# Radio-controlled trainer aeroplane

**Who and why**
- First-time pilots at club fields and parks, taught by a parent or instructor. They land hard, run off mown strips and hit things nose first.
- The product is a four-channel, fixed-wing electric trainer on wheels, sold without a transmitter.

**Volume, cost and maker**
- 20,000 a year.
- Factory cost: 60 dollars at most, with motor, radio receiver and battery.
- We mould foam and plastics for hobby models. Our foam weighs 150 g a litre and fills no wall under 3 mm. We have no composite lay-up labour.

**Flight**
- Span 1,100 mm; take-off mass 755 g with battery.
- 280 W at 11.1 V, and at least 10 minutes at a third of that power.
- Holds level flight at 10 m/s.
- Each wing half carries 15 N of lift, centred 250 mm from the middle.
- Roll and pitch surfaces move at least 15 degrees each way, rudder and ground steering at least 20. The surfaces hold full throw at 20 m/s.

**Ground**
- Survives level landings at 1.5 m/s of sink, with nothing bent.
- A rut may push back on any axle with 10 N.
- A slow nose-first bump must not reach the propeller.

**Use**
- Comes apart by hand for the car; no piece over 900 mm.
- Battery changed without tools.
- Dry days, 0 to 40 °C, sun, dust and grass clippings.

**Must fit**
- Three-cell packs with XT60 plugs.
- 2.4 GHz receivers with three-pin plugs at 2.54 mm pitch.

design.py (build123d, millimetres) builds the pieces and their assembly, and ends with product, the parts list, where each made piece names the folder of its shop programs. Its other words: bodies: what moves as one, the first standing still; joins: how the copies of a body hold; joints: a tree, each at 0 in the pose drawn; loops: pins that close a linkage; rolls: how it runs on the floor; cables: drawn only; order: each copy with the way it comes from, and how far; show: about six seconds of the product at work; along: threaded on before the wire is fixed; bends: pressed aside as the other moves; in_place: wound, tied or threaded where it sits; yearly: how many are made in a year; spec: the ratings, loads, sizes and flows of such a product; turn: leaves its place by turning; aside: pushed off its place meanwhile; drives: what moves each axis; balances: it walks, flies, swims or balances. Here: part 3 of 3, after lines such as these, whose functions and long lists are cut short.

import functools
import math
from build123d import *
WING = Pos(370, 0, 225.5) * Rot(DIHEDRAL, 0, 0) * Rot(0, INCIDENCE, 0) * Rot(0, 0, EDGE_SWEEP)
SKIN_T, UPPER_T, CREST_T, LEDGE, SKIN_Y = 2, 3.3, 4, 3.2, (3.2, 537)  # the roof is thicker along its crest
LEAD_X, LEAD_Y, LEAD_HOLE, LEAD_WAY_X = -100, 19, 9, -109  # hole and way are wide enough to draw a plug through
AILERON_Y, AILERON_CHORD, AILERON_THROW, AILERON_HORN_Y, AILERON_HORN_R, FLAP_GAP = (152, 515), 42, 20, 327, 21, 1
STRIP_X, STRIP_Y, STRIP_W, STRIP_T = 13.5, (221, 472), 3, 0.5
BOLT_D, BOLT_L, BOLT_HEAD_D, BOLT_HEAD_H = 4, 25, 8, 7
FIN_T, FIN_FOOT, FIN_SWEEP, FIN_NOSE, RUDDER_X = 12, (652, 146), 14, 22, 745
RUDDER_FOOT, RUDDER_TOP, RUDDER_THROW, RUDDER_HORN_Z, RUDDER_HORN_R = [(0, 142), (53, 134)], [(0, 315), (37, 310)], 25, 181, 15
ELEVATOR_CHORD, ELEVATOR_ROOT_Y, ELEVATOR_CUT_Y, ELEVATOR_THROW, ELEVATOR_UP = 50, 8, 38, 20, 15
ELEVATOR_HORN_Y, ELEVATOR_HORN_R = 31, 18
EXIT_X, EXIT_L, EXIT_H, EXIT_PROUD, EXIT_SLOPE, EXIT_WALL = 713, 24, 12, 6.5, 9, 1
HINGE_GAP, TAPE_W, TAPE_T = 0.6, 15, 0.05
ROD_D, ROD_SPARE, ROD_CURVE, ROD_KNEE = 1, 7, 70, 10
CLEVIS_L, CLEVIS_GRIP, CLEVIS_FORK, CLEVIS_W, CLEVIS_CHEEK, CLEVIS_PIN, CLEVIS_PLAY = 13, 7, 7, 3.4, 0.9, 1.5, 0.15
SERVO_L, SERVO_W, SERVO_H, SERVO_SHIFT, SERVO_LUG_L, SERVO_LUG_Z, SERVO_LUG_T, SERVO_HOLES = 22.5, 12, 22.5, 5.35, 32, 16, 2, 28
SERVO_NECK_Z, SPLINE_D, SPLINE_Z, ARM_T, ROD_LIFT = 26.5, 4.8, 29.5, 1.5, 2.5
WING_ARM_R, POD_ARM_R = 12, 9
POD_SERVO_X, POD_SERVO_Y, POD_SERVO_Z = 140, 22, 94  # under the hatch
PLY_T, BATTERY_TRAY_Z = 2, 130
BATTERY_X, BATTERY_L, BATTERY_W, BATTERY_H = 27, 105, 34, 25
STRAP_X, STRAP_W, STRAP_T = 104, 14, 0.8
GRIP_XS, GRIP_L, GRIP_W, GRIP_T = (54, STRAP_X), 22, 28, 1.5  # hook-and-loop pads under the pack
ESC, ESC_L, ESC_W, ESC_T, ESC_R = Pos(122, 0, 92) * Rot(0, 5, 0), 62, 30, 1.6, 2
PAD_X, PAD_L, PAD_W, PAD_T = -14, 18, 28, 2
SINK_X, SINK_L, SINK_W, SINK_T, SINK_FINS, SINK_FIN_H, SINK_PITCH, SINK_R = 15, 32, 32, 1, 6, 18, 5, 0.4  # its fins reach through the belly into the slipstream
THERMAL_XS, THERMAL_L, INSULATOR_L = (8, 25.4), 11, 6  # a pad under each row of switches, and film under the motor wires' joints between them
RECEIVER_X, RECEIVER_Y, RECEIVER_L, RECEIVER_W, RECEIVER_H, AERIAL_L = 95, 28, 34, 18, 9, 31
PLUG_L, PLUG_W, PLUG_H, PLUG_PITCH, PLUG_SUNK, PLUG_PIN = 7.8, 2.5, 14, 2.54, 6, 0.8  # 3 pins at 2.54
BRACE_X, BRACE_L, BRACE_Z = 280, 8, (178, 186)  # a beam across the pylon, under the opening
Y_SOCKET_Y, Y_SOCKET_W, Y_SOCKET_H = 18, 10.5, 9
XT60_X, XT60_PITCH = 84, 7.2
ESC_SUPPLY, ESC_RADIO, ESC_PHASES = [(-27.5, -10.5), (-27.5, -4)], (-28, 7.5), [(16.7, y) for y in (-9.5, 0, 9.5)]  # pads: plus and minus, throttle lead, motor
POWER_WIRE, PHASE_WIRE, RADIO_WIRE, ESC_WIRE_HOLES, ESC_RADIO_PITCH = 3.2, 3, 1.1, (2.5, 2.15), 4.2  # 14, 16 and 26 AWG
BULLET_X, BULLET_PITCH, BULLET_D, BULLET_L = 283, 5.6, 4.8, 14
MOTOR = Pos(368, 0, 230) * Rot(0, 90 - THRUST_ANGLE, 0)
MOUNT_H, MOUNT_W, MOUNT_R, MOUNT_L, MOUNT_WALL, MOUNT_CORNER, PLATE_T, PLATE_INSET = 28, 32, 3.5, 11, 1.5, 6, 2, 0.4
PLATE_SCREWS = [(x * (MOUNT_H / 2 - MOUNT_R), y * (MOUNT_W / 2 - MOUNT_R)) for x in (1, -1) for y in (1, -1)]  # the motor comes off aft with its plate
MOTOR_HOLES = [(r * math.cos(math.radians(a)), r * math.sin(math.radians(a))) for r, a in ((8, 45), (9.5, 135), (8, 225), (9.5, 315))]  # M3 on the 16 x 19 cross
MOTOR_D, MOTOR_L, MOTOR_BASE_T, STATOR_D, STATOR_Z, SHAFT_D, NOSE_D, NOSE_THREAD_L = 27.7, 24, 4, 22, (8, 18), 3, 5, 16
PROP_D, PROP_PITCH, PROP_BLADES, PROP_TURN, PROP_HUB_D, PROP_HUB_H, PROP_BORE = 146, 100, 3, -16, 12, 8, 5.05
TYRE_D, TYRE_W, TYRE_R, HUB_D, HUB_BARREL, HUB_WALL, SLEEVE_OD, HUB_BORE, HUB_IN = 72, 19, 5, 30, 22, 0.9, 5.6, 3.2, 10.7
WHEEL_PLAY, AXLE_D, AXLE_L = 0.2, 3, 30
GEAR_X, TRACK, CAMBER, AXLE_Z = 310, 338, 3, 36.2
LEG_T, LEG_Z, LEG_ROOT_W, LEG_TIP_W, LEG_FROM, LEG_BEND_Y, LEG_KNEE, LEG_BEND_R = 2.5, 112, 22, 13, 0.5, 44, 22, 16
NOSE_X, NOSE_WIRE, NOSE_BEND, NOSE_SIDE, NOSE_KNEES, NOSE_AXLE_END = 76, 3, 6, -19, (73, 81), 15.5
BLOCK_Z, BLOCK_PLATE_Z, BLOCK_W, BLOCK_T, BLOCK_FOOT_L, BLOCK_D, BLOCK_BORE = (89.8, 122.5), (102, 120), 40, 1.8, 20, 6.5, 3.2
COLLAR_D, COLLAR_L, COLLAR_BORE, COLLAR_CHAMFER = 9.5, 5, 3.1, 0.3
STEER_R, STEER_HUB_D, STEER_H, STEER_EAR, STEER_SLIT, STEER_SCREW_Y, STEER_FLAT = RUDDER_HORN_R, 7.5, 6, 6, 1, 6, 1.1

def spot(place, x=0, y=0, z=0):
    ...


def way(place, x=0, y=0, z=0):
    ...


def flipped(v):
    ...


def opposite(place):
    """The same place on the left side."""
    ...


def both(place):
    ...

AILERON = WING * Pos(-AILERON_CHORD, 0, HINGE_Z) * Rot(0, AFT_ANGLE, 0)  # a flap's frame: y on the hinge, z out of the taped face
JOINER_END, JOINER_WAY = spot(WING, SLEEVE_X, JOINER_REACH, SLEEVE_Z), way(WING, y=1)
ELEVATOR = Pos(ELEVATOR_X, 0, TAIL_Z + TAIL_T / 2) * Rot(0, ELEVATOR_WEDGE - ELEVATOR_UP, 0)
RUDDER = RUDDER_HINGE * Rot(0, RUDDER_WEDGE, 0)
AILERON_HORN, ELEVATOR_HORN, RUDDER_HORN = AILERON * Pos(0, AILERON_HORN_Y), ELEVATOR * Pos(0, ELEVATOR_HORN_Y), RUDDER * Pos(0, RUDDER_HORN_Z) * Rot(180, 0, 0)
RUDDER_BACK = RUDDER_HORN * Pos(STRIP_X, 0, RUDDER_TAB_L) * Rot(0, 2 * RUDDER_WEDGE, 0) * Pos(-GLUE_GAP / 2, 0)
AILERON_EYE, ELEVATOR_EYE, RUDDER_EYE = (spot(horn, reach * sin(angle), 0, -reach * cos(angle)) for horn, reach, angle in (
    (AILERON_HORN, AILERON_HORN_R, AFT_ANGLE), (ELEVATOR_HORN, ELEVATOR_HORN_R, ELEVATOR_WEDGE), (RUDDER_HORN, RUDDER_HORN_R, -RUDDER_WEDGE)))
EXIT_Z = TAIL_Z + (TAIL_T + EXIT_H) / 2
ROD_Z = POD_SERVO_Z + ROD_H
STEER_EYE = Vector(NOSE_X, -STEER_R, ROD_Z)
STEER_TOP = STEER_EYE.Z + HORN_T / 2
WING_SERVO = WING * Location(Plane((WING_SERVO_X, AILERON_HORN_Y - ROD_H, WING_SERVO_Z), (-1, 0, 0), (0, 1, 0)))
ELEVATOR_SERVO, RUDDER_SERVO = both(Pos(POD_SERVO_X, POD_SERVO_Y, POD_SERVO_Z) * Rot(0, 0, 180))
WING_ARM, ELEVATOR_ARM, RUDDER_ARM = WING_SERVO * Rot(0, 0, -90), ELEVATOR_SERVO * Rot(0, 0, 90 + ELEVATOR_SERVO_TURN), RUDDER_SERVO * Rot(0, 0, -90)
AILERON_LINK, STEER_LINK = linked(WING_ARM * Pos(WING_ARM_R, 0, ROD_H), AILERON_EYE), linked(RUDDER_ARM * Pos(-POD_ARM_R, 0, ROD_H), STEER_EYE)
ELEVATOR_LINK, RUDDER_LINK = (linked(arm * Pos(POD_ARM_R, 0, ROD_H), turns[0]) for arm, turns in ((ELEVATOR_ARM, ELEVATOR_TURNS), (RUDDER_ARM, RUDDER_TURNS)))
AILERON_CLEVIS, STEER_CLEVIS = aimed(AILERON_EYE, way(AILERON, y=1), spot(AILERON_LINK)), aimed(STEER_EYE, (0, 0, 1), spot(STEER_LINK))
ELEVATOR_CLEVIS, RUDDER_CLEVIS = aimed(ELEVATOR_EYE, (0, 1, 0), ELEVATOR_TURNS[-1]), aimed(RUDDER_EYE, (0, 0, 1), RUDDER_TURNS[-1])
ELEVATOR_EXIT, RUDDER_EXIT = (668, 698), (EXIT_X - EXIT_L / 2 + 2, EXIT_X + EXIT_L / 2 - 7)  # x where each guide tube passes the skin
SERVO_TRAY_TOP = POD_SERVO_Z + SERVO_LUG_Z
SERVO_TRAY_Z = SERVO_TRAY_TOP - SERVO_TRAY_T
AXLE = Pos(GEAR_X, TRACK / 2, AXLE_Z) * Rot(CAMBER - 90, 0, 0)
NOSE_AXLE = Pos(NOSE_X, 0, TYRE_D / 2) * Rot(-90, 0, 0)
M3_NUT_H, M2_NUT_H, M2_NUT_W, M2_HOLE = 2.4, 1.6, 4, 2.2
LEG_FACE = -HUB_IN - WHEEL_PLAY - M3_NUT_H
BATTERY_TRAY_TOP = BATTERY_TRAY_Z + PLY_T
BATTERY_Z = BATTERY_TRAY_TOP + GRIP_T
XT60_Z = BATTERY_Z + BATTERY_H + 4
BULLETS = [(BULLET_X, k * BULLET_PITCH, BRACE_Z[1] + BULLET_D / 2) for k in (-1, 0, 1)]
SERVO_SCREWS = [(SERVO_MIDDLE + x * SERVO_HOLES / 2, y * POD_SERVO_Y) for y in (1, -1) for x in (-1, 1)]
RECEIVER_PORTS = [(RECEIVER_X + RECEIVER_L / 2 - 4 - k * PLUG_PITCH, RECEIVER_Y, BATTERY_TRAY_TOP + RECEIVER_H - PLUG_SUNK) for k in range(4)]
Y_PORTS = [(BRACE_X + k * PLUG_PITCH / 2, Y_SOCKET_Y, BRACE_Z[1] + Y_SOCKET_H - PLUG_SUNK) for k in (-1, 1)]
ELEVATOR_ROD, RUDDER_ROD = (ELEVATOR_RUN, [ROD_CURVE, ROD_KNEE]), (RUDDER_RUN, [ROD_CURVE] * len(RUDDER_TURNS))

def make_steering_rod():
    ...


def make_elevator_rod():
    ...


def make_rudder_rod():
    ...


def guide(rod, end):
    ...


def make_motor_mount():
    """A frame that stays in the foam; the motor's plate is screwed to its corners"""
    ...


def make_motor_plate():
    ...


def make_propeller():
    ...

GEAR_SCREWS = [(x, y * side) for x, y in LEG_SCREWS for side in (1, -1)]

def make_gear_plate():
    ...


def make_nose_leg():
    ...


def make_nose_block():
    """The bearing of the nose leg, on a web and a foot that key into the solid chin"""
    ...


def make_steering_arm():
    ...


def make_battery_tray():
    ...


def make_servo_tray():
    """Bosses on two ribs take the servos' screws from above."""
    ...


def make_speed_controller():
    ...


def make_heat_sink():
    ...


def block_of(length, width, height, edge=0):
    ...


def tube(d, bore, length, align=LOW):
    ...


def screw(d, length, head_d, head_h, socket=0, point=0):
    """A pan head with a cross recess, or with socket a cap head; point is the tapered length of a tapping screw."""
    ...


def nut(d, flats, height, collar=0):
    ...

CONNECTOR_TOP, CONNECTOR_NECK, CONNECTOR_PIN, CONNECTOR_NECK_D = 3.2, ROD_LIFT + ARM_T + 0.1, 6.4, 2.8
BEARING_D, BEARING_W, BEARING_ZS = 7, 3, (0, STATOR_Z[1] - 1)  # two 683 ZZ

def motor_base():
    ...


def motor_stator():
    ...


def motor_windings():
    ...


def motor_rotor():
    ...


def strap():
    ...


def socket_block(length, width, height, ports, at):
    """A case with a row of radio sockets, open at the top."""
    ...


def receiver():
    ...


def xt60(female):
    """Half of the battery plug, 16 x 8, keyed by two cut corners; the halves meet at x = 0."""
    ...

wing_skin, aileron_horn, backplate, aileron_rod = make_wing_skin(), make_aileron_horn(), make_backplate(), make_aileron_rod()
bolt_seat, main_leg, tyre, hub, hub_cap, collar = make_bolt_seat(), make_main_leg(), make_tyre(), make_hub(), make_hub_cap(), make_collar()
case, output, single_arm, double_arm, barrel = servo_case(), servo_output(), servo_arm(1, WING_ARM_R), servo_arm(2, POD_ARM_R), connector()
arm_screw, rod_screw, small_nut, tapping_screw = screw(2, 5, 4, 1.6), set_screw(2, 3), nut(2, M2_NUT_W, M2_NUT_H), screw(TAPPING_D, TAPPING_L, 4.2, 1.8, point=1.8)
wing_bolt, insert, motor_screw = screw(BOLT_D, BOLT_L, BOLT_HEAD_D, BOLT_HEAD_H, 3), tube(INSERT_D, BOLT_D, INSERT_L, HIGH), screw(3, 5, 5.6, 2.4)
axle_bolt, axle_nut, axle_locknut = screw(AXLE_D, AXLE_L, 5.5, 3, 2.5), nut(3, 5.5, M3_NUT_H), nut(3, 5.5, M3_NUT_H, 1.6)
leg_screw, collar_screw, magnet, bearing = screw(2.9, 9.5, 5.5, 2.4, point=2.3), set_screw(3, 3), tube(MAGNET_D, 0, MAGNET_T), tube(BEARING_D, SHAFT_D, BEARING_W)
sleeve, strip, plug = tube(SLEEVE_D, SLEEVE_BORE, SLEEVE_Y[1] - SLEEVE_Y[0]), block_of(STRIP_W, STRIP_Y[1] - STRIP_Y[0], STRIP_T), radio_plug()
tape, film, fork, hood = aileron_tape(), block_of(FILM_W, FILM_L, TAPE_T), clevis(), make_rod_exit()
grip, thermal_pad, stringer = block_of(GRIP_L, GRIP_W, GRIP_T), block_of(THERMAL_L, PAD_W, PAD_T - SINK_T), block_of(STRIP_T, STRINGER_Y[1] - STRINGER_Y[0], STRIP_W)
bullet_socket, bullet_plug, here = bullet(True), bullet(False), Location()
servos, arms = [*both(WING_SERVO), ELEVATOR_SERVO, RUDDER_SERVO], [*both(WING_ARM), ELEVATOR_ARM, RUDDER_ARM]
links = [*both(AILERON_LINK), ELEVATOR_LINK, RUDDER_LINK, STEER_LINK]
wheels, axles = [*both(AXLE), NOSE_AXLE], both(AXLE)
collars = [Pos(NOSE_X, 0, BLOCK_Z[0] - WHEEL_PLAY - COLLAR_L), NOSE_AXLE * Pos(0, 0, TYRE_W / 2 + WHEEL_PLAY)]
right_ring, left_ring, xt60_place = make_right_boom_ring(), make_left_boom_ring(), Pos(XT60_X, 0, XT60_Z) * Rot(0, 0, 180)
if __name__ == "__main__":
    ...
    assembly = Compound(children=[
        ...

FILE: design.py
        *[place * backplate for place in (*both(AILERON_HORN * Pos(STRIP_X, 0)), ELEVATOR_HORN * Pos(STRIP_X, 0), RUDDER_BACK)],  # Backplate
        *[place * hood for place in both(Pos(EXIT_X, -FIN_T / 2, EXIT_Z) * Rot(90, 0, 0))],  # Rod exit
        *[place * case for place in servos],  # Servo case
        *[place * output for place in arms],  # Servo output
        *[place * single_arm for place in arms[:2]],  # Servo arm
        *[place * double_arm for place in arms[2:]],  # Double servo arm
        *[place * Pos(0, 0, SPLINE_Z + ARM_T) * arm_screw for place in arms],  # Arm screw
        *[Pos(x, y, SERVO_TRAY_TOP + SERVO_LUG_T) * tapping_screw for x, y in SERVO_SCREWS],  # Servo screw
        *[place * barrel for place in links],  # Connector
        *[place * Pos(0, 0, -CONNECTOR_NECK - M2_NUT_H) * small_nut for place in links],  # Connector nut
        *[place * Pos(0, 0, ROD_D / 2 + 3) * rod_screw for place in links],  # Rod screw
        *[place * aileron_rod for place in both(AILERON_LINK)],  # Aileron rod
        here * make_elevator_rod(),  # Elevator rod-1
        here * make_rudder_rod(),  # Rudder rod-1
        STEER_LINK * make_steering_rod(),  # Steering rod-1
        *[place * fork for place in (*both(AILERON_CLEVIS), ELEVATOR_CLEVIS, RUDDER_CLEVIS, STEER_CLEVIS)],  # Clevis
        here * guide(ELEVATOR_ROD, ELEVATOR_EXIT[1]),  # Elevator guide-1
        here * guide(RUDDER_ROD, RUDDER_EXIT[1]),  # Rudder guide-1

        MOTOR * make_motor_mount(),  # Motor mount-1
        MOTOR * make_motor_plate(),  # Motor plate-1
        *[MOTOR * Pos(x, y) * tapping_screw for x, y in PLATE_SCREWS],  # Plate screw
        MOTOR * motor_base(),  # Motor base-1
        MOTOR * motor_stator(),  # Motor stator-1
        MOTOR * motor_windings(),  # Motor windings-1
        *[MOTOR * Pos(0, 0, z) * bearing for z in BEARING_ZS],  # Motor bearing
        MOTOR * motor_rotor(),  # Motor rotor-1
        *[MOTOR * Pos(x, y, -PLATE_T) * Rot(180, 0, 0) * motor_screw for x, y in MOTOR_HOLES],  # Motor screw
        MOTOR * Pos(0, 0, MOTOR_L) * Rot(0, 0, PROP_TURN) * make_propeller(),  # Propeller-1
        MOTOR * Pos(0, 0, MOTOR_L + PROP_HUB_H) * tube(10, 5.3, 1),  # Propeller washer-1
        MOTOR * Pos(0, 0, MOTOR_L + PROP_HUB_H + 1) * nut(NOSE_D, 8, 4.7, 1.5),  # Propeller nut-1
        Pos(GEAR_X, 0, LEG_Z + LEG_T / 2) * make_gear_plate(),  # Gear plate-1
        *[place * main_leg for place in (Pos(GEAR_X, 0), Pos(GEAR_X, 0) * Rot(0, 0, 180))],  # Main leg
        *[Pos(GEAR_X + x, y, LEG_Z - LEG_T / 2) * Rot(180, 0, 0) * leg_screw for x, y in GEAR_SCREWS],  # Leg screw
        *[place * Pos(0, 0, TYRE_W / 2 + WHEEL_PLAY) * axle_bolt for place in axles],  # Axle bolt
        *[place * Pos(0, 0, LEG_FACE) * axle_nut for place in axles],  # Axle nut
        *[place * Pos(0, 0, LEG_FACE - LEG_T) * Rot(180, 0, 0) * axle_locknut for place in axles],  # Axle locknut
        *[place * tyre for place in wheels],  # Tyre
        *[place * hub for place in wheels],  # Hub
        *[place * hub_cap for place in wheels],  # Hub cap
        Pos(NOSE_X, 0) * make_nose_block(),  # Nose block-1
        Pos(NOSE_X, 0) * make_nose_leg(),  # Nose leg-1
        NOSE_AXLE * Pos(0, 0, -HUB_IN - WHEEL_PLAY - 0.5) * tube(7, 3.2, 0.5),  # Wheel washer-1
        Pos(NOSE_X, 0, STEER_TOP) * make_steering_arm(),  # Steering arm-1
        Pos(NOSE_X + STEER_EAR / 2, STEER_SCREW_Y, STEER_TOP - STEER_H / 2) * Rot(0, 90, 0) * screw(2, 8, 3.8, 2, 1.5),  # Clamp screw-1
        Pos(NOSE_X - STEER_EAR / 2, STEER_SCREW_Y, STEER_TOP - STEER_H / 2) * Rot(0, -90, 0) * small_nut,  # Clamp nut-1
        *[place * collar for place in collars],  # Collar
        *[place * Pos(NOSE_WIRE / 2 + 3, 0, COLLAR_L / 2) * Rot(0, 90, 0) * collar_screw for place in collars],  # Collar screw
        Pos(0, 0, BATTERY_TRAY_Z) * make_battery_tray(),  # Battery tray-1
        Pos(0, 0, SERVO_TRAY_Z) * make_servo_tray(),  # Servo tray-1
        Pos(BATTERY_X + BATTERY_L / 2, 0, BATTERY_Z) * block_of(BATTERY_L, BATTERY_W, BATTERY_H, 2),  # Battery-1
        *[Pos(x, 0, BATTERY_TRAY_TOP) * grip for x in GRIP_XS],  # Battery pad
        Pos(STRAP_X, 0, (BATTERY_TRAY_Z + BATTERY_Z + BATTERY_H) / 2) * strap(),  # Battery strap-1
        xt60_place * xt60(True),  # Battery plug-1
        xt60_place * xt60(False),  # Controller plug-1
        ESC * Pos(PAD_X, 0, -PAD_T) * block_of(PAD_L, PAD_W, PAD_T),  # Controller pad-1
        ESC * Pos(SINK_X, 0, -PAD_T) * make_heat_sink(),  # Heat sink-1
        *[ESC * Pos(x, 0, SINK_T - PAD_T) * thermal_pad for x in THERMAL_XS],  # Thermal pad
        ESC * Pos(sum(THERMAL_XS) / 2, 0, SINK_T - PAD_T) * block_of(INSULATOR_L, PAD_W, 2 * TAPE_T),  # Insulating film-1
        ESC * make_speed_controller(),  # Speed controller-1
        Pos(RECEIVER_X, RECEIVER_Y, BATTERY_TRAY_TOP) * receiver(),  # Receiver-1
        Pos(BRACE_X, Y_SOCKET_Y, BRACE_Z[1]) * socket_block(BRACE_L, Y_SOCKET_W, Y_SOCKET_H, 2, 0),  # Y lead socket-1
        *[Pos(at) * plug for at in (*RECEIVER_PORTS, *Y_PORTS)],  # Radio plug
        *[Pos(at) * bullet_socket for at in BULLETS],  # Bullet socket
        *[Pos(at) * bullet_plug for at in BULLETS],  # Bullet plug
    ])


def made(name, material, finish, **more):
    return {name: {"folder": name.lower().replace(" ", "_"), "material": material, "finish": finish, **more}}


def bought(name, what, finish=None, material=None, grams=None, **more):
    return {name: {key: value for key, value in {"bought": what, "finish": finish, "material": material, "grams": grams, **more}.items() if value}}


def thread(male, d, pitch, z0, z1, x=0, y=0):
    return {"male": male, "d": d, "pitch": pitch, "from": [x, y, z0], "to": [x, y, z1]}


def copies(name, *numbers):
    return [f"{name}-{k}" for k in numbers]


def hinge(name, on, place, axis, limits=None, **more):
    return {"name": name, "type": "hinge", "on": on, "moves": name, "at": spot(place), "axis": way(place, *axis), **({"range": limits} if limits else {}), **more}


def put(names, direction=None, travel=30):
    return {"put": [names] if isinstance(names, str) else names, **({"from": direction, "travel": travel} if direction else {})}


def linkage(k):
    return [f"Connector-{k}", f"Connector nut-{k}", f"Rod screw-{k}", f"Clevis-{k}"]


def servo_steps(k, place, arm, links):
    """A servo gets its arm, which already carries the connectors."""
    out = way(place, z=1)
    return [{"group": f"arm {k}", "steps": [put(arm), put(copies("Connector", *links), out, 10), put(copies("Connector nut", *links), -out, 8)]},
            put(f"@arm {k}", out, 12), put(f"Arm screw-{k}", out, 10)]


def wheel_steps(k, place):
    out = way(place, z=1)
    return [put(f"Tyre-{k}"), put(f"Hub-{k}", out, 25), put(f"Hub cap-{k}", -out, 8)]


def rod_steps(rod, k, link):
    """A straight rod gets its clevis, and slides into its connector."""
    along = way(link, x=1)
    return [{"group": f"rod {k}", "steps": [put(rod), put(f"Clevis-{k}", along, 10)]}, put(f"@rod {k}", along, 15)]


def wing_steps(k, side, mirrored):
    wing, aileron, servo, link = (opposite(place) if mirrored else place for place in (WING, AILERON, WING_SERVO, AILERON_LINK))
    down, up, aft = way(wing, z=-1), way(aileron, z=1), way(wing, x=1)
    return [
        {"group": f"{side} servo", "steps": [put([f"Servo case-{k}", f"Servo output-{k}"]), *servo_steps(k, servo, f"Servo arm-{k}", [k])]},
        {"group": f"{side} aileron", "steps": [
            put(f"{side.title()} aileron-1"), put(f"Aileron strip-{k}", up, 5), put(copies("Aileron film", k, k + 2), down, 5), put(f"Aileron horn-{k}", -up, 20), put(f"Backplate-{k}", up, 5)]},
        {"group": f"{side} wing", "steps": [
            put(f"{side.title()} wing-1"), put([f"Joiner sleeve-{k}", f"Wing stringer-{k}"], down), put(f"@{side} servo", down), put(f"Wing skin-{k}", down), put(f"Bolt seat-{k}", UP, 15),
            *rod_steps(f"Aileron rod-{k}", k, link), put(f"Aileron tape-{k}", way(aileron, x=1), 15), put(f"@{side} aileron", way(aileron, x=1), 50), put(f"Rod screw-{k}", way(servo, z=1), 5)]}]


def lead(d, finish, *points):
    """A cable on the airframe through points, each with the way in which it runs there"""
    return {"d": d, "finish": finish, "through": [["airframe", Vector(at), Vector(heading).normalized()] for at, heading in points]}


def on_board(pad, above=0):
    return spot(ESC, *pad, ESC_T + above)


def power_leads(k, finish):
    """From the pack to its plug, and from the other half round the pack and under its tray to the controller; the loops let the plug be lifted out of the hatch."""
    y, end, inner = (0.5 - k) * XT60_PITCH, BATTERY_X + BATTERY_L, k * (POWER_WIRE + 0.3)
    return [lead(POWER_WIRE, finish, ((end, y, XT60_Z - 14), AFT), ((end + 14, y, XT60_Z), UP), ((end, y, XT60_Z + 14), AHEAD), ((XT60_X + 8, y, XT60_Z), AHEAD)),
            lead(POWER_WIRE, finish, ((XT60_X - 16, y, XT60_Z), AHEAD), ((XT60_X - 31 + inner, -12 - inner / 2, XT60_Z), LEFT), ((XT60_X - 16, inner - 27.5, XT60_Z - 2), (1, 0, -0.2)),
                 ((108, inner - 33, 150), (1, -0.2, -0.4)), ((123, inner - 36, 132), DOWN), ((110, inner - 31, 119), (-1, 0.6, -0.1)), (on_board(ESC_SUPPLY[k], 8), DOWN), (on_board(ESC_SUPPLY[k]), DOWN))]


def phase_leads(k, finish):
    """From the controller to a bullet socket; from there out by the pylon's slot and into the motor's base. The slack lets the plug be lifted out under the wing."""
    y, (x, wide, z), pad = (k - 1) * (PHASE_WIRE + 0.1), BULLETS[k], on_board(ESC_PHASES[k])
    return [lead(PHASE_WIRE, finish, (pad, UP), (pad + Vector(10, 0, 9.6), AFT), ((222, y, 96), AFT), ((250, y, 126), UP), ((228, y, 168), UP), ((x - BULLET_L, wide, z), AFT)),
            lead(PHASE_WIRE, finish, ((x + BULLET_L / 2, wide, z), AFT), ((310, y, 170), (0.2, 0, -1)), ((329, y, 146), AFT), ((347, y, 170), (0.3, 0, 1)), ((362, y, 187), (1, 0, 0.5)), ((374, y, 202), UP),
                 (spot(MOTOR, MOTOR_D / 2, y, MOTOR_BASE_T / 2 + 0.4), (-0.35, 0, 1)))]


def ribbon(port, *points):
    """Ground, 5 V and pulse side by side through (point, heading, step from core to core), and down into the plug at port."""
    x, y, z = port
    points = [*points, ((x, y, z + PLUG_H), DOWN, (0, PLUG_PITCH, 0))]
    return [lead(RADIO_WIRE, finish, *((Vector(at) + Vector(step) * k, heading) for at, heading, step in points))
            for k, finish in enumerate(("brown plastic", "red plastic", "orange plastic"), -1)]


def radio_lead(k, *points):
    x, y, z = RECEIVER_PORTS[k]
    return ribbon(RECEIVER_PORTS[k], *points, ((x + 14 + 2 * k, y - 2, z + PLUG_H + 12 + 2.5 * k), AHEAD, ABREAST))


def pod_servo_lead(k, servo, x, y, *crossing):
    """Aft from under the tray, and up on the right of the rods."""
    return radio_lead(k, (spot(servo, *SERVO_TAIL), AFT, ABREAST), *crossing, ((x, y, ROD_Z - 4), UP, ABREAST), ((x - 10, y + 1, ROD_Z + 26), (-1, 0, 1), ABREAST))


def wing_lead(k):
    """Along its way to the root, down through the wing seat, and to the Y lead by a loop that lets the wing be lifted."""
    wing, servo, (x, y, z) = both(WING)[k], both(WING_SERVO)[k], Y_PORTS[k]
    side = 1 - 2 * k
    inboard, step = way(wing, y=-side), way(wing, x=RADIO_WIRE)
    return ribbon(Y_PORTS[k], (spot(servo, 1), inboard, step), *((spot(wing, LEAD_WAY_X, side * span, SKIN_T + 2.5), inboard, step) for span in (270, 60)),
                  (spot(wing, LEAD_X, side * (LEAD_Y + 9), SKIN_T + 6), inboard, step), (spot(wing, LEAD_X, side * LEAD_Y, -2), DOWN, step),
                  ((262, side * LEAD_Y, 185), DOWN, ABREAST), ((249, side * LEAD_Y, 168), AHEAD, ABREAST), ((236, side * (LEAD_Y - 6), 188), UP, ABREAST),
                  ((x - 18, y - 6 - 4 * k, z + PLUG_H + 13 + 3 * k), (1, 0.4, 0.1), ABREAST))


ABREAST = (0, RADIO_WIRE, 0)
SERVO_TAIL = (SERVO_SHIFT - SERVO_L / 2, 0, 3)  # where the lead leaves the case
UP, DOWN, AFT, AHEAD, RIGHT, LEFT = (0, 0, 1), (0, 0, -1), (1, 0, 0), (-1, 0, 0), (0, 1, 0), (0, -1, 0)
SHELLS, SHAFT = ("Right shell-1", "Left shell-1"), way(MOTOR, z=1)
MOTOR_NAME, SERVO_NAME = "2210 brushless outrunner motor, 2200 rpm/V, 11.1 V 300 W", "9 g micro servo, 5 V 0.5 A, 0.16 N m, 60 deg in 0.12 s"
SERVO_TORQUE, SERVO_SPEED, PROP_RPM = 0.16, 500, 19000
WHITE, BLACK, CARBON = "white plastic", "black plastic", "#202020 plastic"

product = {
    "name": "RC foam pusher trainer plane, 1100 mm",
    "yearly": 20000,
    "pieces": {
        **{key: value for name in ("Right shell", "Left shell", "Right wing", "Left wing", "Wing skin", "Right aileron", "Left aileron", "Tailplane", "Right elevator", "Left elevator", "Rudder")
           for key, value in made(name, "foam", WHITE).items()},
        **made("Canopy", "foam", "#1c1d20 plastic"),
        **made("Tyre", "foam", "#161616 rubber"),
        **{key: value for name in ("Aileron horn", "Rudder horn", "Elevator horn", "Backplate", "Nose block", "Steering arm", "Right boom ring", "Left boom ring", "Right tail bracket", "Left tail bracket")
           for key, value in made(name, "PA6", BLACK).items()},
        **made("Hub", "PA6", "#383838 plastic"),
        **made("Hub cap", "PA6", "#383838 plastic"),
        **{key: value for name in ("Propeller", "Motor mount", "Motor plate", "Gear plate") for key, value in made(name, "PA6-GF30", BLACK).items()},
        **made("Bolt seat", "ABS", WHITE),
        **made("Rod exit", "ASA", BLACK),
        **made("Front nut plate", "ABS", BLACK),
        **made("Rear nut plate", "ABS", BLACK),
        **made("Main leg", "aluminium 7075-T6", "black paint"),  # hard strip, since the legs are the springs that take a landing
        **made("Joiner", "aluminium 7075-T6", "aluminium"),
        **made("Heat sink", "aluminium 6063-T6", "aluminium"),
        **made("Nose weight", "mild steel S235", "zinc steel"),
        **made("Nose leg", "spring steel", "blackened steel"),
        **made("Collar", "free-cutting steel 11SMnPb30", "blackened steel", threads=[{"male": False, "d": 3, "pitch": 0.5, "from": [COLLAR_D / 2, 0, COLLAR_L / 2], "to": [COLLAR_BORE / 2, 0, COLLAR_L / 2]}]),
        **made("Aileron rod", "stainless spring steel 301", "stainless steel"),
        **made("Steering rod", "stainless spring steel 301", "stainless steel"),
        **made("Elevator rod", "stainless spring steel 301", "stainless steel", flexible=True),
        **made("Rudder rod", "stainless spring steel 301", "stainless steel", flexible=True),
        **made("Elevator yoke", "stainless steel 304", "stainless steel"),
        **made("Battery tray", "plywood", "plywood"),
        **made("Servo tray", "ABS", BLACK),
        **made("Speed controller", "FR4", "green plastic"),
        **bought("Keel strip", "pultruded carbon strip 3 x 0.5", CARBON, "carbon fibre", 0.9, flexible=True),
        **bought("Spine strip", "pultruded carbon strip 3 x 0.5", CARBON, "carbon fibre", 0.6, flexible=True),
        **bought("Joiner sleeve", "roll-wrapped carbon tube 8 x 7.1", CARBON, "carbon fibre", 5.7),
        **bought("Wing stringer", "pultruded carbon strip 3 x 0.5", CARBON, "carbon fibre", 1.2),
        **bought("Aileron strip", "pultruded carbon strip 3 x 0.5", CARBON, "carbon fibre", 0.6),
        **bought("Tail spar", "pultruded carbon tube 4 x 3", CARBON, "carbon fibre", 3.1),
        **{key: value for name in ("Aileron tape", "Elevator tape", "Rudder tape") for key, value in bought(name, "polyester hinge tape 15 mm, two strips", WHITE, "PET", flexible=True).items()},
        **bought("Aileron film", "polyester film tape 30 mm", WHITE, "PET", flexible=True),
        **bought("Clevis", "nylon snap clevis for 1 mm wire, 1.5 mm pin", WHITE, "PA6", flexible=True),
        **bought("Elevator guide", "nylon guide tube 2 x 1.3", WHITE, "PA6", flexible=True),
        **bought("Rudder guide", "nylon guide tube 2 x 1.3", WHITE, "PA6", flexible=True),
        **bought("Magnet", "MAGNET 8x2"),
        **bought("Insert", "INSERT M4x6"),
        **bought("Wing bolt", "nylon thumb screw M4x25", BLACK, "PA6", threads=[thread(True, BOLT_D, 0.7, 0, -BOLT_L)]),
        **bought("Servo case", SERVO_NAME, "#1f3f8f plastic", "ABS", 8.6),
        **bought("Servo output", SERVO_NAME, WHITE, "acetal (POM)", 0.4, threads=[thread(False, 2, 0.4, SPLINE_Z, SPLINE_Z - 5)]),
        **bought("Servo arm", "single servo arm, 4.8 mm spline", WHITE, "PA6"),
        **bought("Double servo arm", "double servo arm, 4.8 mm spline", WHITE, "PA6"),
        **bought("Arm screw", "ISO7045 M2x5"),
        **bought("Servo screw", "TAPPING 2.2x9.5"),
        **bought("Plate screw", "TAPPING 2.2x9.5", "blackened steel"),
        **bought("Clamp screw", "ISO4762 M2x8"),
        **bought("Clamp nut", "ISO4032 M2"),
        **bought("Connector", "pushrod connector for 1 mm wire, M2", "brass", "brass", threads=[thread(True, 2, 0.4, -CONNECTOR_NECK, -CONNECTOR_PIN), thread(False, 2, 0.4, CONNECTOR_TOP, ROD_D / 2)]),
        **bought("Connector nut", "ISO4032 M2"),
        **bought("Rod screw", "ISO4026 M2x3"),
        **bought("Motor base", MOTOR_NAME, "black paint", "aluminium", 6, threads=[thread(False, 3, 0.5, 0, MOTOR_BASE_T, x, y) for x, y in MOTOR_HOLES]),
        **bought("Motor stator", MOTOR_NAME, "steel", "steel", 11),
        **bought("Motor windings", MOTOR_NAME, "copper", "copper", 7),
        **bought("Motor bearing", MOTOR_NAME, "steel", "steel", 0.5),
        **bought("Motor rotor", MOTOR_NAME, "black paint", "steel", 20, threads=[thread(True, NOSE_D, 0.8, MOTOR_L + NOSE_THREAD_L, MOTOR_L + 5)]),
        **bought("Motor screw", "ISO7045 M3x5"),
        **bought("Propeller washer", "ISO7089 M5", "blackened steel"),
        **bought("Propeller nut", "ISO7040 M5", "blackened steel"),
        **bought("Leg screw", "TAPPING 2.9x9.5"),
        **bought("Axle bolt", "ISO4762 M3x30", "blackened steel"),
        **bought("Axle nut", "ISO4032 M3", "blackened steel"),
        **bought("Axle locknut", "ISO10511 M3", "blackened steel"),
        **bought("Wheel washer", "ISO7089 M3"),
        **bought("Collar screw", "ISO4026 M3x3"),
        **bought("Battery", "lithium polymer battery pack 3S 11.1 V 2200 mAh 20C", "#2a55b0 plastic", "PVC", 171),
        **bought("Battery strap", "hook-and-loop strap 14 mm", "black fabric", "fabric", flexible=True),
        **bought("Battery plug", "XT60 socket 60 A", "#e8c020 plastic", "PA6", 4),
        **bought("Controller plug", "XT60 plug 60 A", "#e8c020 plastic", "PA6", 3.5),
        **bought("Battery pad", "self-adhesive hook-and-loop pad", "black fabric", "fabric"),
        **bought("Controller pad", "double-sided foam tape 2 mm", "grey foam", "foam"),
        **bought("Thermal pad", "adhesive thermal gap pad 1 mm, 3 W/mK", "#8fa3b8 rubber", "silicone", 0.7),
        **bought("Insulating film", "polyester insulating tape 6 x 0.1", "#d9a520 plastic", "PET"),
        **bought("Receiver", "2.4 GHz receiver, 4 channels, 5 V 40 mA", "#303030 plastic", "ABS", 6),
        **bought("Y lead socket", "servo Y lead, two 3-pin sockets", BLACK, "PA6"),
        **bought("Bullet socket", "3.5 mm bullet socket 40 A, sleeved", BLACK, "brass", 0.6),
        **bought("Bullet plug", "3.5 mm bullet plug 40 A, sleeved", BLACK, "brass", 0.5),
        **bought("Radio plug", "3-pin servo plug, 2.54 mm", BLACK, "PA6"),
    },
    "bodies": {
        "airframe": [],
        "propeller": ["Motor rotor-1", "Propeller-1", "Propeller washer-1", "Propeller nut-1"],
        **{name: value for k, side in ((1, "right"), (2, "left")) for name, value in {
            f"{side} aileron": [f"{side.title()} aileron-1", f"Aileron strip-{k}", *copies("Aileron film", k, k + 2), f"Aileron horn-{k}", f"Backplate-{k}"],
            f"{side} aileron servo": [f"Servo output-{k}", f"Servo arm-{k}", f"Arm screw-{k}"],
            f"{side} aileron rod": [f"Aileron rod-{k}", *linkage(k)],
            f"{side} wheel": [f"Tyre-{k}", f"Hub-{k}", f"Hub cap-{k}"]}.items()},
        "elevator": ["Right elevator-1", "Left elevator-1", "Elevator yoke-1", "Elevator horn-1", "Backplate-3"],
        "elevator servo": ["Servo output-3", "Double servo arm-1", "Arm screw-3"],
        "elevator rod": ["Elevator rod-1", *linkage(3)],
        "rudder": ["Rudder-1", "Rudder horn-1", "Backplate-4"],
        "rudder servo": ["Servo output-4", "Double servo arm-2", "Arm screw-4"],
        "rudder rod": ["Rudder rod-1", *linkage(4)],
        "steering rod": ["Steering rod-1", *linkage(5)],
        "nose steering": ["Nose leg-1", "Wheel washer-1", "Steering arm-1", "Clamp screw-1", "Clamp nut-1", *copies("Collar", 1, 2), *copies("Collar screw", 1, 2)],
        "nose wheel": ["Tyre-3", "Hub-3", "Hub cap-3"],
    },
    "joins": [
        [*SHELLS, "glue"],
        *([copy, shell, "glue"] for shell in SHELLS for copy in (
            "Nose weight-1", "Keel strip-1", "Spine strip-1", "Front nut plate-1", "Rear nut plate-1", "Motor mount-1", "Gear plate-1", "Nose block-1", "Battery tray-1", "Servo tray-1", "Heat sink-1", "Tailplane-1", "Magnet-1")),
        *([copy, shell, "glue"] for shell, side, hood in zip(SHELLS, ("Right", "Left"), (2, 1)) for copy in (*copies(f"{side} boom ring", 1, 2), f"{side} tail bracket-1", f"Rod exit-{hood}")),
        ["Elevator guide-1", SHELLS[0], "glue"], ["Rudder guide-1", SHELLS[1], "glue"], ["Rod exit-1", "Tailplane-1", "glue"], ["Rod exit-2", "Tailplane-1", "glue"],
        *([f"Clevis-{k}", rod, "glue"] for k, rod in enumerate(("Aileron rod-1", "Aileron rod-2", "Elevator rod-1", "Rudder rod-1", "Steering rod-1"), 1)),
        ["Magnet-2", "Canopy-1", "glue"], ["Magnet-1", "Magnet-2", "magnet"],
        *([f"{part}-{k}", f"{side} wing-1", "glue"] for k, side in ((1, "Right"), (2, "Left")) for part in ("Wing skin", "Joiner sleeve", "Wing stringer", "Bolt seat", "Servo case", "Aileron tape")),
        *([f"{part}-{k}", f"Wing skin-{k}", "glue"] for k in (1, 2) for part in ("Joiner sleeve", "Wing stringer")),
        ["Bolt seat-3", "Right wing-1", "glue"], ["Joiner-1", "Joiner sleeve-1", "glue"],
        *([f"{part}-{k}", f"{side} aileron-1", "glue"] for k, side in ((1, "Right"), (2, "Left")) for part in ("Aileron strip", "Aileron horn", "Aileron tape")),
        *([f"Aileron film-{k}", f"{side} aileron-1", "glue"] for k, side in enumerate(("Right", "Left") * 2, 1)),
        *([f"Backplate-{k}", horn_copy, "glue"] for k, horn_copy in enumerate(("Aileron horn-1", "Aileron horn-2", "Elevator horn-1", "Rudder horn-1"), 1)),
        *([plate, f"Insert-{k}", "overmould"] for k, plate in enumerate(("Front nut plate-1", "Front nut plate-1", "Rear nut plate-1"), 1)),
        ["Tail spar-1", "Tailplane-1", "glue"], ["Elevator horn-1", "Right elevator-1", "glue"], ["Rudder horn-1", "Rudder-1", "glue"],
        *(["Elevator yoke-1", f"{side} elevator-1", "glue"] for side in ("Right", "Left")),
        *(["Elevator tape-1", other, "glue"] for other in ("Tailplane-1", "Right elevator-1", "Left elevator-1")),
        ["Rudder tape-1", SHELLS[1], "glue"], ["Rudder tape-1", "Rudder-1", "glue"],
        *([f"{part}-{k}", f"Hub-{k}", "glue"] for k in (1, 2, 3) for part in ("Tyre", "Hub cap")),
        ["Steering arm-1", "Nose leg-1", "clamp"], ["Wheel washer-1", "Nose leg-1", "glue"],
        # Pads, receiver and socket stick by adhesive film and peel off; the strap closes, and the pads grip the pack, by hook and loop; plugs hold by their sprung contacts
        *(["Controller pad-1", other, "glue"] for other in (*SHELLS, "Speed controller-1")), *([pad, other, "glue"] for pad in copies("Thermal pad", 1, 2) for other in ("Heat sink-1", "Speed controller-1")),
        *([copy, "Battery tray-1", "glue"] for copy in ("Receiver-1", *copies("Battery pad", 1, 2))), ["Y lead socket-1", SHELLS[0], "glue"], ["Insulating film-1", "Heat sink-1", "glue"],
        ["Battery strap-1", "Battery-1", "tie"], ["Battery strap-1", "Battery tray-1", "tie"], ["Battery plug-1", "Controller plug-1", "press"],
        *([f"Radio plug-{k}", "Receiver-1" if k < 5 else "Y lead socket-1", "press"] for k in range(1, 7)),
        *([f"Bullet plug-{k}", f"Bullet socket-{k}", "press"] for k in (1, 2, 3)),
    ],
    # A servo's own stops, at 60 deg each way, lie inside it; its rod gives it the travel here, and the nose wheel 25 deg each way with the rudder
    "joints": [
        hinge("propeller", "airframe", MOTOR, DOWN),
        *(joint for k, side in enumerate(("right", "left")) for joint in (
            hinge(f"{side} aileron", "airframe", both(AILERON_HORN)[k], RIGHT, [-AILERON_THROW, AILERON_THROW], flexes=f"Aileron tape-{k + 1}"),
            hinge(f"{side} aileron servo", "airframe", both(WING_ARM * Pos(0, 0, SERVO_NECK_Z))[k], UP),
            hinge(f"{side} aileron rod", f"{side} aileron servo", both(AILERON_LINK * Pos(0, 0, -ROD_LIFT))[k], UP),
            hinge(f"{side} wheel", "airframe", both(AXLE)[k], UP))),
        hinge("elevator", "airframe", ELEVATOR_HORN, RIGHT, [ELEVATOR_UP - ELEVATOR_THROW, ELEVATOR_UP + ELEVATOR_THROW], flexes="Elevator tape-1"),
        hinge("elevator servo", "airframe", ELEVATOR_ARM * Pos(0, 0, SERVO_NECK_Z), UP),
        hinge("elevator rod", "elevator servo", ELEVATOR_LINK * Pos(0, 0, -ROD_LIFT - ARM_T / 2), UP, type="ball"),
        hinge("rudder", "airframe", RUDDER_HORN, LEFT, [-RUDDER_THROW, RUDDER_THROW], flexes="Rudder tape-1"),
        hinge("rudder servo", "airframe", RUDDER_ARM * Pos(0, 0, SERVO_NECK_Z), UP),
        hinge("rudder rod", "rudder servo", RUDDER_LINK * Pos(0, 0, -ROD_LIFT), UP),
        hinge("steering rod", "rudder servo", STEER_LINK * Pos(0, 0, -ROD_LIFT), UP),
        hinge("nose steering", "airframe", Pos(NOSE_X, 0, BLOCK_PLATE_Z[0]), UP),
        hinge("nose wheel", "nose steering", NOSE_AXLE, UP),
    ],
    "loops": [
        {"between": ["right aileron rod", "right aileron"], "at": AILERON_EYE, "axis": way(AILERON, y=1)},
        {"between": ["left aileron rod", "left aileron"], "at": flipped(AILERON_EYE), "axis": flipped(way(AILERON, y=1))},
        {"between": ["elevator rod", "elevator"], "type": "ball", "at": ELEVATOR_EYE, "axis": RIGHT},
        {"between": ["rudder rod", "rudder"], "at": RUDDER_EYE, "axis": UP},
        {"between": ["steering rod", "nose steering"], "at": STEER_EYE, "axis": UP},
    ],
    "bends": [["Elevator rod-1", "Elevator guide-1"], ["Rudder rod-1", "Rudder guide-1"]],
    "drives": [
        {"joint": "propeller", "by": ["Motor stator-1", "Motor rotor-1"], "rated": 0.1, "peak": 0.13, "speed": PROP_RPM * 6},
        *({"joint": joint, "by": [f"Servo case-{k}", f"Servo output-{k}"], "rated": round(SERVO_TORQUE * ratio / 2, 2), "peak": round(SERVO_TORQUE * ratio, 2), "speed": round(SERVO_SPEED / ratio)}
          for k, (joint, ratio) in enumerate((("right aileron", AILERON_HORN_R / WING_ARM_R), ("left aileron", AILERON_HORN_R / WING_ARM_R), ("elevator", ELEVATOR_HORN_R / POD_ARM_R), ("rudder", RUDDER_HORN_R / POD_ARM_R)), 1)),
    ],
    "rolls": {"along": AHEAD, "wheels": [["right wheel", "Tyre-1"], ["left wheel", "Tyre-2"], ["nose wheel", "Tyre-3"]]},
    "balances": True,
    # 11.1 V rail, 30 A at most: 3S pack (44 A) > XT60 plug, the only cut-off > speed controller > three phase wires > motor (25 A, no sensor, no brake).
    # 5 V rail, 3 A: the controller's regulator > throttle lead > receiver (40 mA) > elevator and rudder servo, and by the Y lead both aileron servos (0.5 A each).
    # Each radio lead has three cores: ground, 5 V and the pulse; each servo holds its own driver and potentiometer.
    # The controller stops the motor when the pulse fails or the rotor stalls, and throttles back at 3.2 V a cell and at 80 C on its thermistor; the radio keeps its 5 V throughout.
    # There is no fuse, because one that opened in flight would take the controls with it; the pack has no board of its own.
    "cables": [
        *(cable for k, finish in enumerate(("red rubber", "black rubber")) for cable in power_leads(k, finish)),
        *(cable for k, finish in enumerate(("red rubber", "black rubber", "yellow rubber")) for cable in phase_leads(k, finish)),
        *radio_lead(0, (on_board(ESC_RADIO), UP, (0, ESC_RADIO_PITCH, 0)), (on_board(ESC_RADIO, 12), UP, ABREAST), ((110, 24, 119), (1, 0.6, 0.1), ABREAST), ((127, 33, 140), UP, ABREAST)),
        *pod_servo_lead(1, ELEVATOR_SERVO, 166, 28), *pod_servo_lead(2, RUDDER_SERVO, 174, 23, ((168, -4, 108), (0.4, 1, 0.2), (-RADIO_WIRE, 0, 0))),
        *radio_lead(3, ((BRACE_X - BRACE_L / 2, Y_SOCKET_Y, BRACE_Z[1] + 2), AHEAD, ABREAST), ((258, 27, 184), (-1, 0.2, -0.3), ABREAST), ((215, 28, 174), AHEAD, ABREAST)),
        *wing_lead(0), *wing_lead(1),
    ],
    "order": [
        {"group": "servo tray", "steps": [
            put("Servo tray-1"), *({"put": [f"Servo case-{k}", f"Servo output-{k}"], "path": [[0, 0, 0.5], [0, y, 0], [0, 0, 30]]} for k, y in ((3, -POD_SERVO_Y), (4, POD_SERVO_Y))), put(copies("Servo screw", 1, 2, 3, 4), UP, 20),
            *servo_steps(3, ELEVATOR_SERVO, "Double servo arm-1", [3]), *servo_steps(4, RUDDER_SERVO, "Double servo arm-2", [4, 5]), *rod_steps("Steering rod-1", 5, STEER_LINK)]},
        {"group": "controller", "steps": [
            put("Heat sink-1"), *(put(copy, way(ESC, z=1), 10) for copy in ("Insulating film-1", *copies("Thermal pad", 1, 2), "Speed controller-1")), put("Controller pad-1", way(ESC, z=-1), 10)]},
        {"group": "nose gear", "steps": [
            put("Nose leg-1"), put("Wheel washer-1", RIGHT, 30), put("Collar-1", UP, 50), put("Collar screw-1", AFT, 8), put("Nose block-1", UP, 45), put("Steering arm-1", UP, 10), put("Clamp nut-1", AHEAD, 6), put("Clamp screw-1", AFT, 12)]},
        {"group": "motor", "steps": [
            put(["Motor base-1", "Motor stator-1", "Motor windings-1", *copies("Motor bearing", 1, 2), "Motor rotor-1"]), put("Motor plate-1", -SHAFT), put(copies("Motor screw", 1, 2, 3, 4), -SHAFT, 20)]},
        {"group": "front nuts", "steps": [put("Front nut plate-1"), put(copies("Insert", 1, 2), UP, 10)]},
        {"group": "rear nut", "steps": [put("Rear nut plate-1"), put("Insert-3", UP, 10)]},
        {"group": "left half", "steps": [put("Left shell-1"), put("Rudder guide-1", RIGHT)]},
        put("Right shell-1"),
        put(["Nose weight-1", "Keel strip-1", "Spine strip-1", "Elevator guide-1", "Gear plate-1", "Magnet-1", "Motor mount-1"], LEFT, 60),
        *(put(f"@{group}", LEFT, 60) for group in ("controller", "front nuts", "rear nut")),
        {"put": ["@servo tray"], "path": [[0, -5, 0], [0, 0, 5], [0, -60, 0]]}, put("Battery tray-1", LEFT, 60),  # the servos pass over the controller
        {**put("@nose gear", LEFT, 60), "aside": {copy: way(STEER_LINK, x=-CLEVIS_L) for copy in ("Steering rod-1", "Clevis-5")}},  # the rod waits slid back in its connector, then snaps on
        put("@left half", LEFT, 70),
        *(put([*copies(f"{side} boom ring", 1, 2), f"{side} tail bracket-1"], direction) for side, direction in (("Right", RIGHT), ("Left", LEFT))),
        put("@motor", SHAFT, 20), put(copies("Plate screw", 1, 2, 3, 4), SHAFT, 30),
        *(step for k in (1, 2, 3) for step in ({"group": f"phase {k}", "steps": [put(f"Bullet socket-{k}"), put(f"Bullet plug-{k}", AFT, 10)]}, put(f"@phase {k}", UP, 60))),  # mated outside, colour to colour
        put("Main leg-1", RIGHT, 55), put("Main leg-2", LEFT, 55), put(copies("Leg screw", 1, 2, 3, 4), DOWN, 40),

        *(step for k, place in enumerate(both(AXLE), 1) for step in (
            {"group": f"wheel {k}", "steps": [*wheel_steps(k, place), put(f"Axle bolt-{k}", way(place, z=1), 35), put(f"Axle nut-{k}", way(place, z=-1), 12)]},
            put(f"@wheel {k}", way(place, z=1), 15), put(f"Axle locknut-{k}", way(place, z=-1), 8))),
        {"group": "wheel 3", "steps": wheel_steps(3, NOSE_AXLE)}, put("@wheel 3", RIGHT, 35), put("Collar-2", RIGHT, 10), put("Collar screw-2", AFT, 8),
        {"group": "elevator", "steps": [put("Elevator yoke-1"), put(["Right elevator-1", "Left elevator-1"], way(ELEVATOR, z=1), 10), put("Elevator horn-1", way(ELEVATOR, z=-1), 15), put("Backplate-3", way(ELEVATOR, z=1), 5)]},
        {"put": ["Elevator rod-1"], "in_place": "threaded"}, {"put": ["Rudder rod-1"], "in_place": "threaded"},  # plain end first, through their guides from the tail, into the connectors under the open hatch
        put("Clevis-3", way(ELEVATOR_CLEVIS, x=1), 10), put("Clevis-4", way(RUDDER_CLEVIS, x=1), 10),
        {"group": "tailplane", "steps": [put("Tailplane-1"), put("Tail spar-1", DOWN, 10), put("Elevator tape-1", AFT, 15), put("@elevator", way(ELEVATOR, x=1), 40)]},
        put("@tailplane", AFT, 90), put("Rod exit-1", LEFT, 15), put("Rod exit-2", RIGHT, 15),
        {"group": "rudder", "steps": [put("Rudder-1"), put("Rudder horn-1", way(RUDDER, z=1), 15), put("Backplate-4", way(RUDDER_BACK, z=1), 5)]},
        put("Rudder tape-1", AFT, 15), put("@rudder", AFT, 60), put(copies("Rod screw", 3, 4, 5), UP, 120),
        put(["Receiver-1", *copies("Battery pad", 1, 2)], UP, 60), put("Y lead socket-1", UP, 60), *(put(f"Radio plug-{k}", UP, 20) for k in range(1, 7)),
        *wing_steps(1, "right", False), *wing_steps(2, "left", True),
        {"group": "wing", "steps": [put("@right wing"), put("Bolt seat-3", UP, 15), put("Joiner-1", -JOINER_WAY, 90), put("@left wing", flipped(JOINER_WAY), 90)]},
        put("@wing", UP, 40), put(copies("Wing bolt", 1, 2, 3), UP, 35),
        put("Propeller-1", SHAFT, 20), put("Propeller washer-1", SHAFT, 15), put("Propeller nut-1", SHAFT, 15),
        {"put": ["Battery-1"], "path": [[0, 0, 0.5], [20, 0, 0], [0, 0, 40]]}, {"put": ["Battery strap-1"], "in_place": "wound"},
        {"group": "plugs", "steps": [put("Controller plug-1"), put("Battery plug-1", AFT, 10)]}, put("@plugs", UP, 60),
        {"group": "canopy", "steps": [put("Canopy-1"), put("Magnet-2", DOWN, 10)]},
        {"put": ["@canopy"], "turn": {"at": [32.5, 0, 174], "axis": LEFT, "angle": 15}, "from": [1, 0, 0.7], "travel": 25},
    ],
    "show": [
        {"move": {"right aileron": -AILERON_THROW, "left aileron": AILERON_THROW, "rudder": RUDDER_THROW, "elevator": ELEVATOR_UP + ELEVATOR_THROW}, "seconds": 1},
        {"move": {"right aileron": AILERON_THROW, "left aileron": -AILERON_THROW, "rudder": -RUDDER_THROW, "elevator": 0}, "seconds": 1.2},
        {"move": {"right aileron": 0, "left aileron": 0, "rudder": 0, "elevator": ELEVATOR_UP, "propeller": 720}, "seconds": 1},
        {"move": {"propeller": 4320, "roll": 500, "elevator": 0}, "seconds": 3, "steady": True},
    ],
    "spec": {"grams": 755, "size": [795, 1100, 316], "volts": 11.1, "watts": 280,
             "loads": [{"on": f"{side} wing-1", "newtons": 15, "way": UP, "at": [245, y, 257]} for side, y in (("Right", 250), ("Left", -250))]},  # a pull of 4 g
}
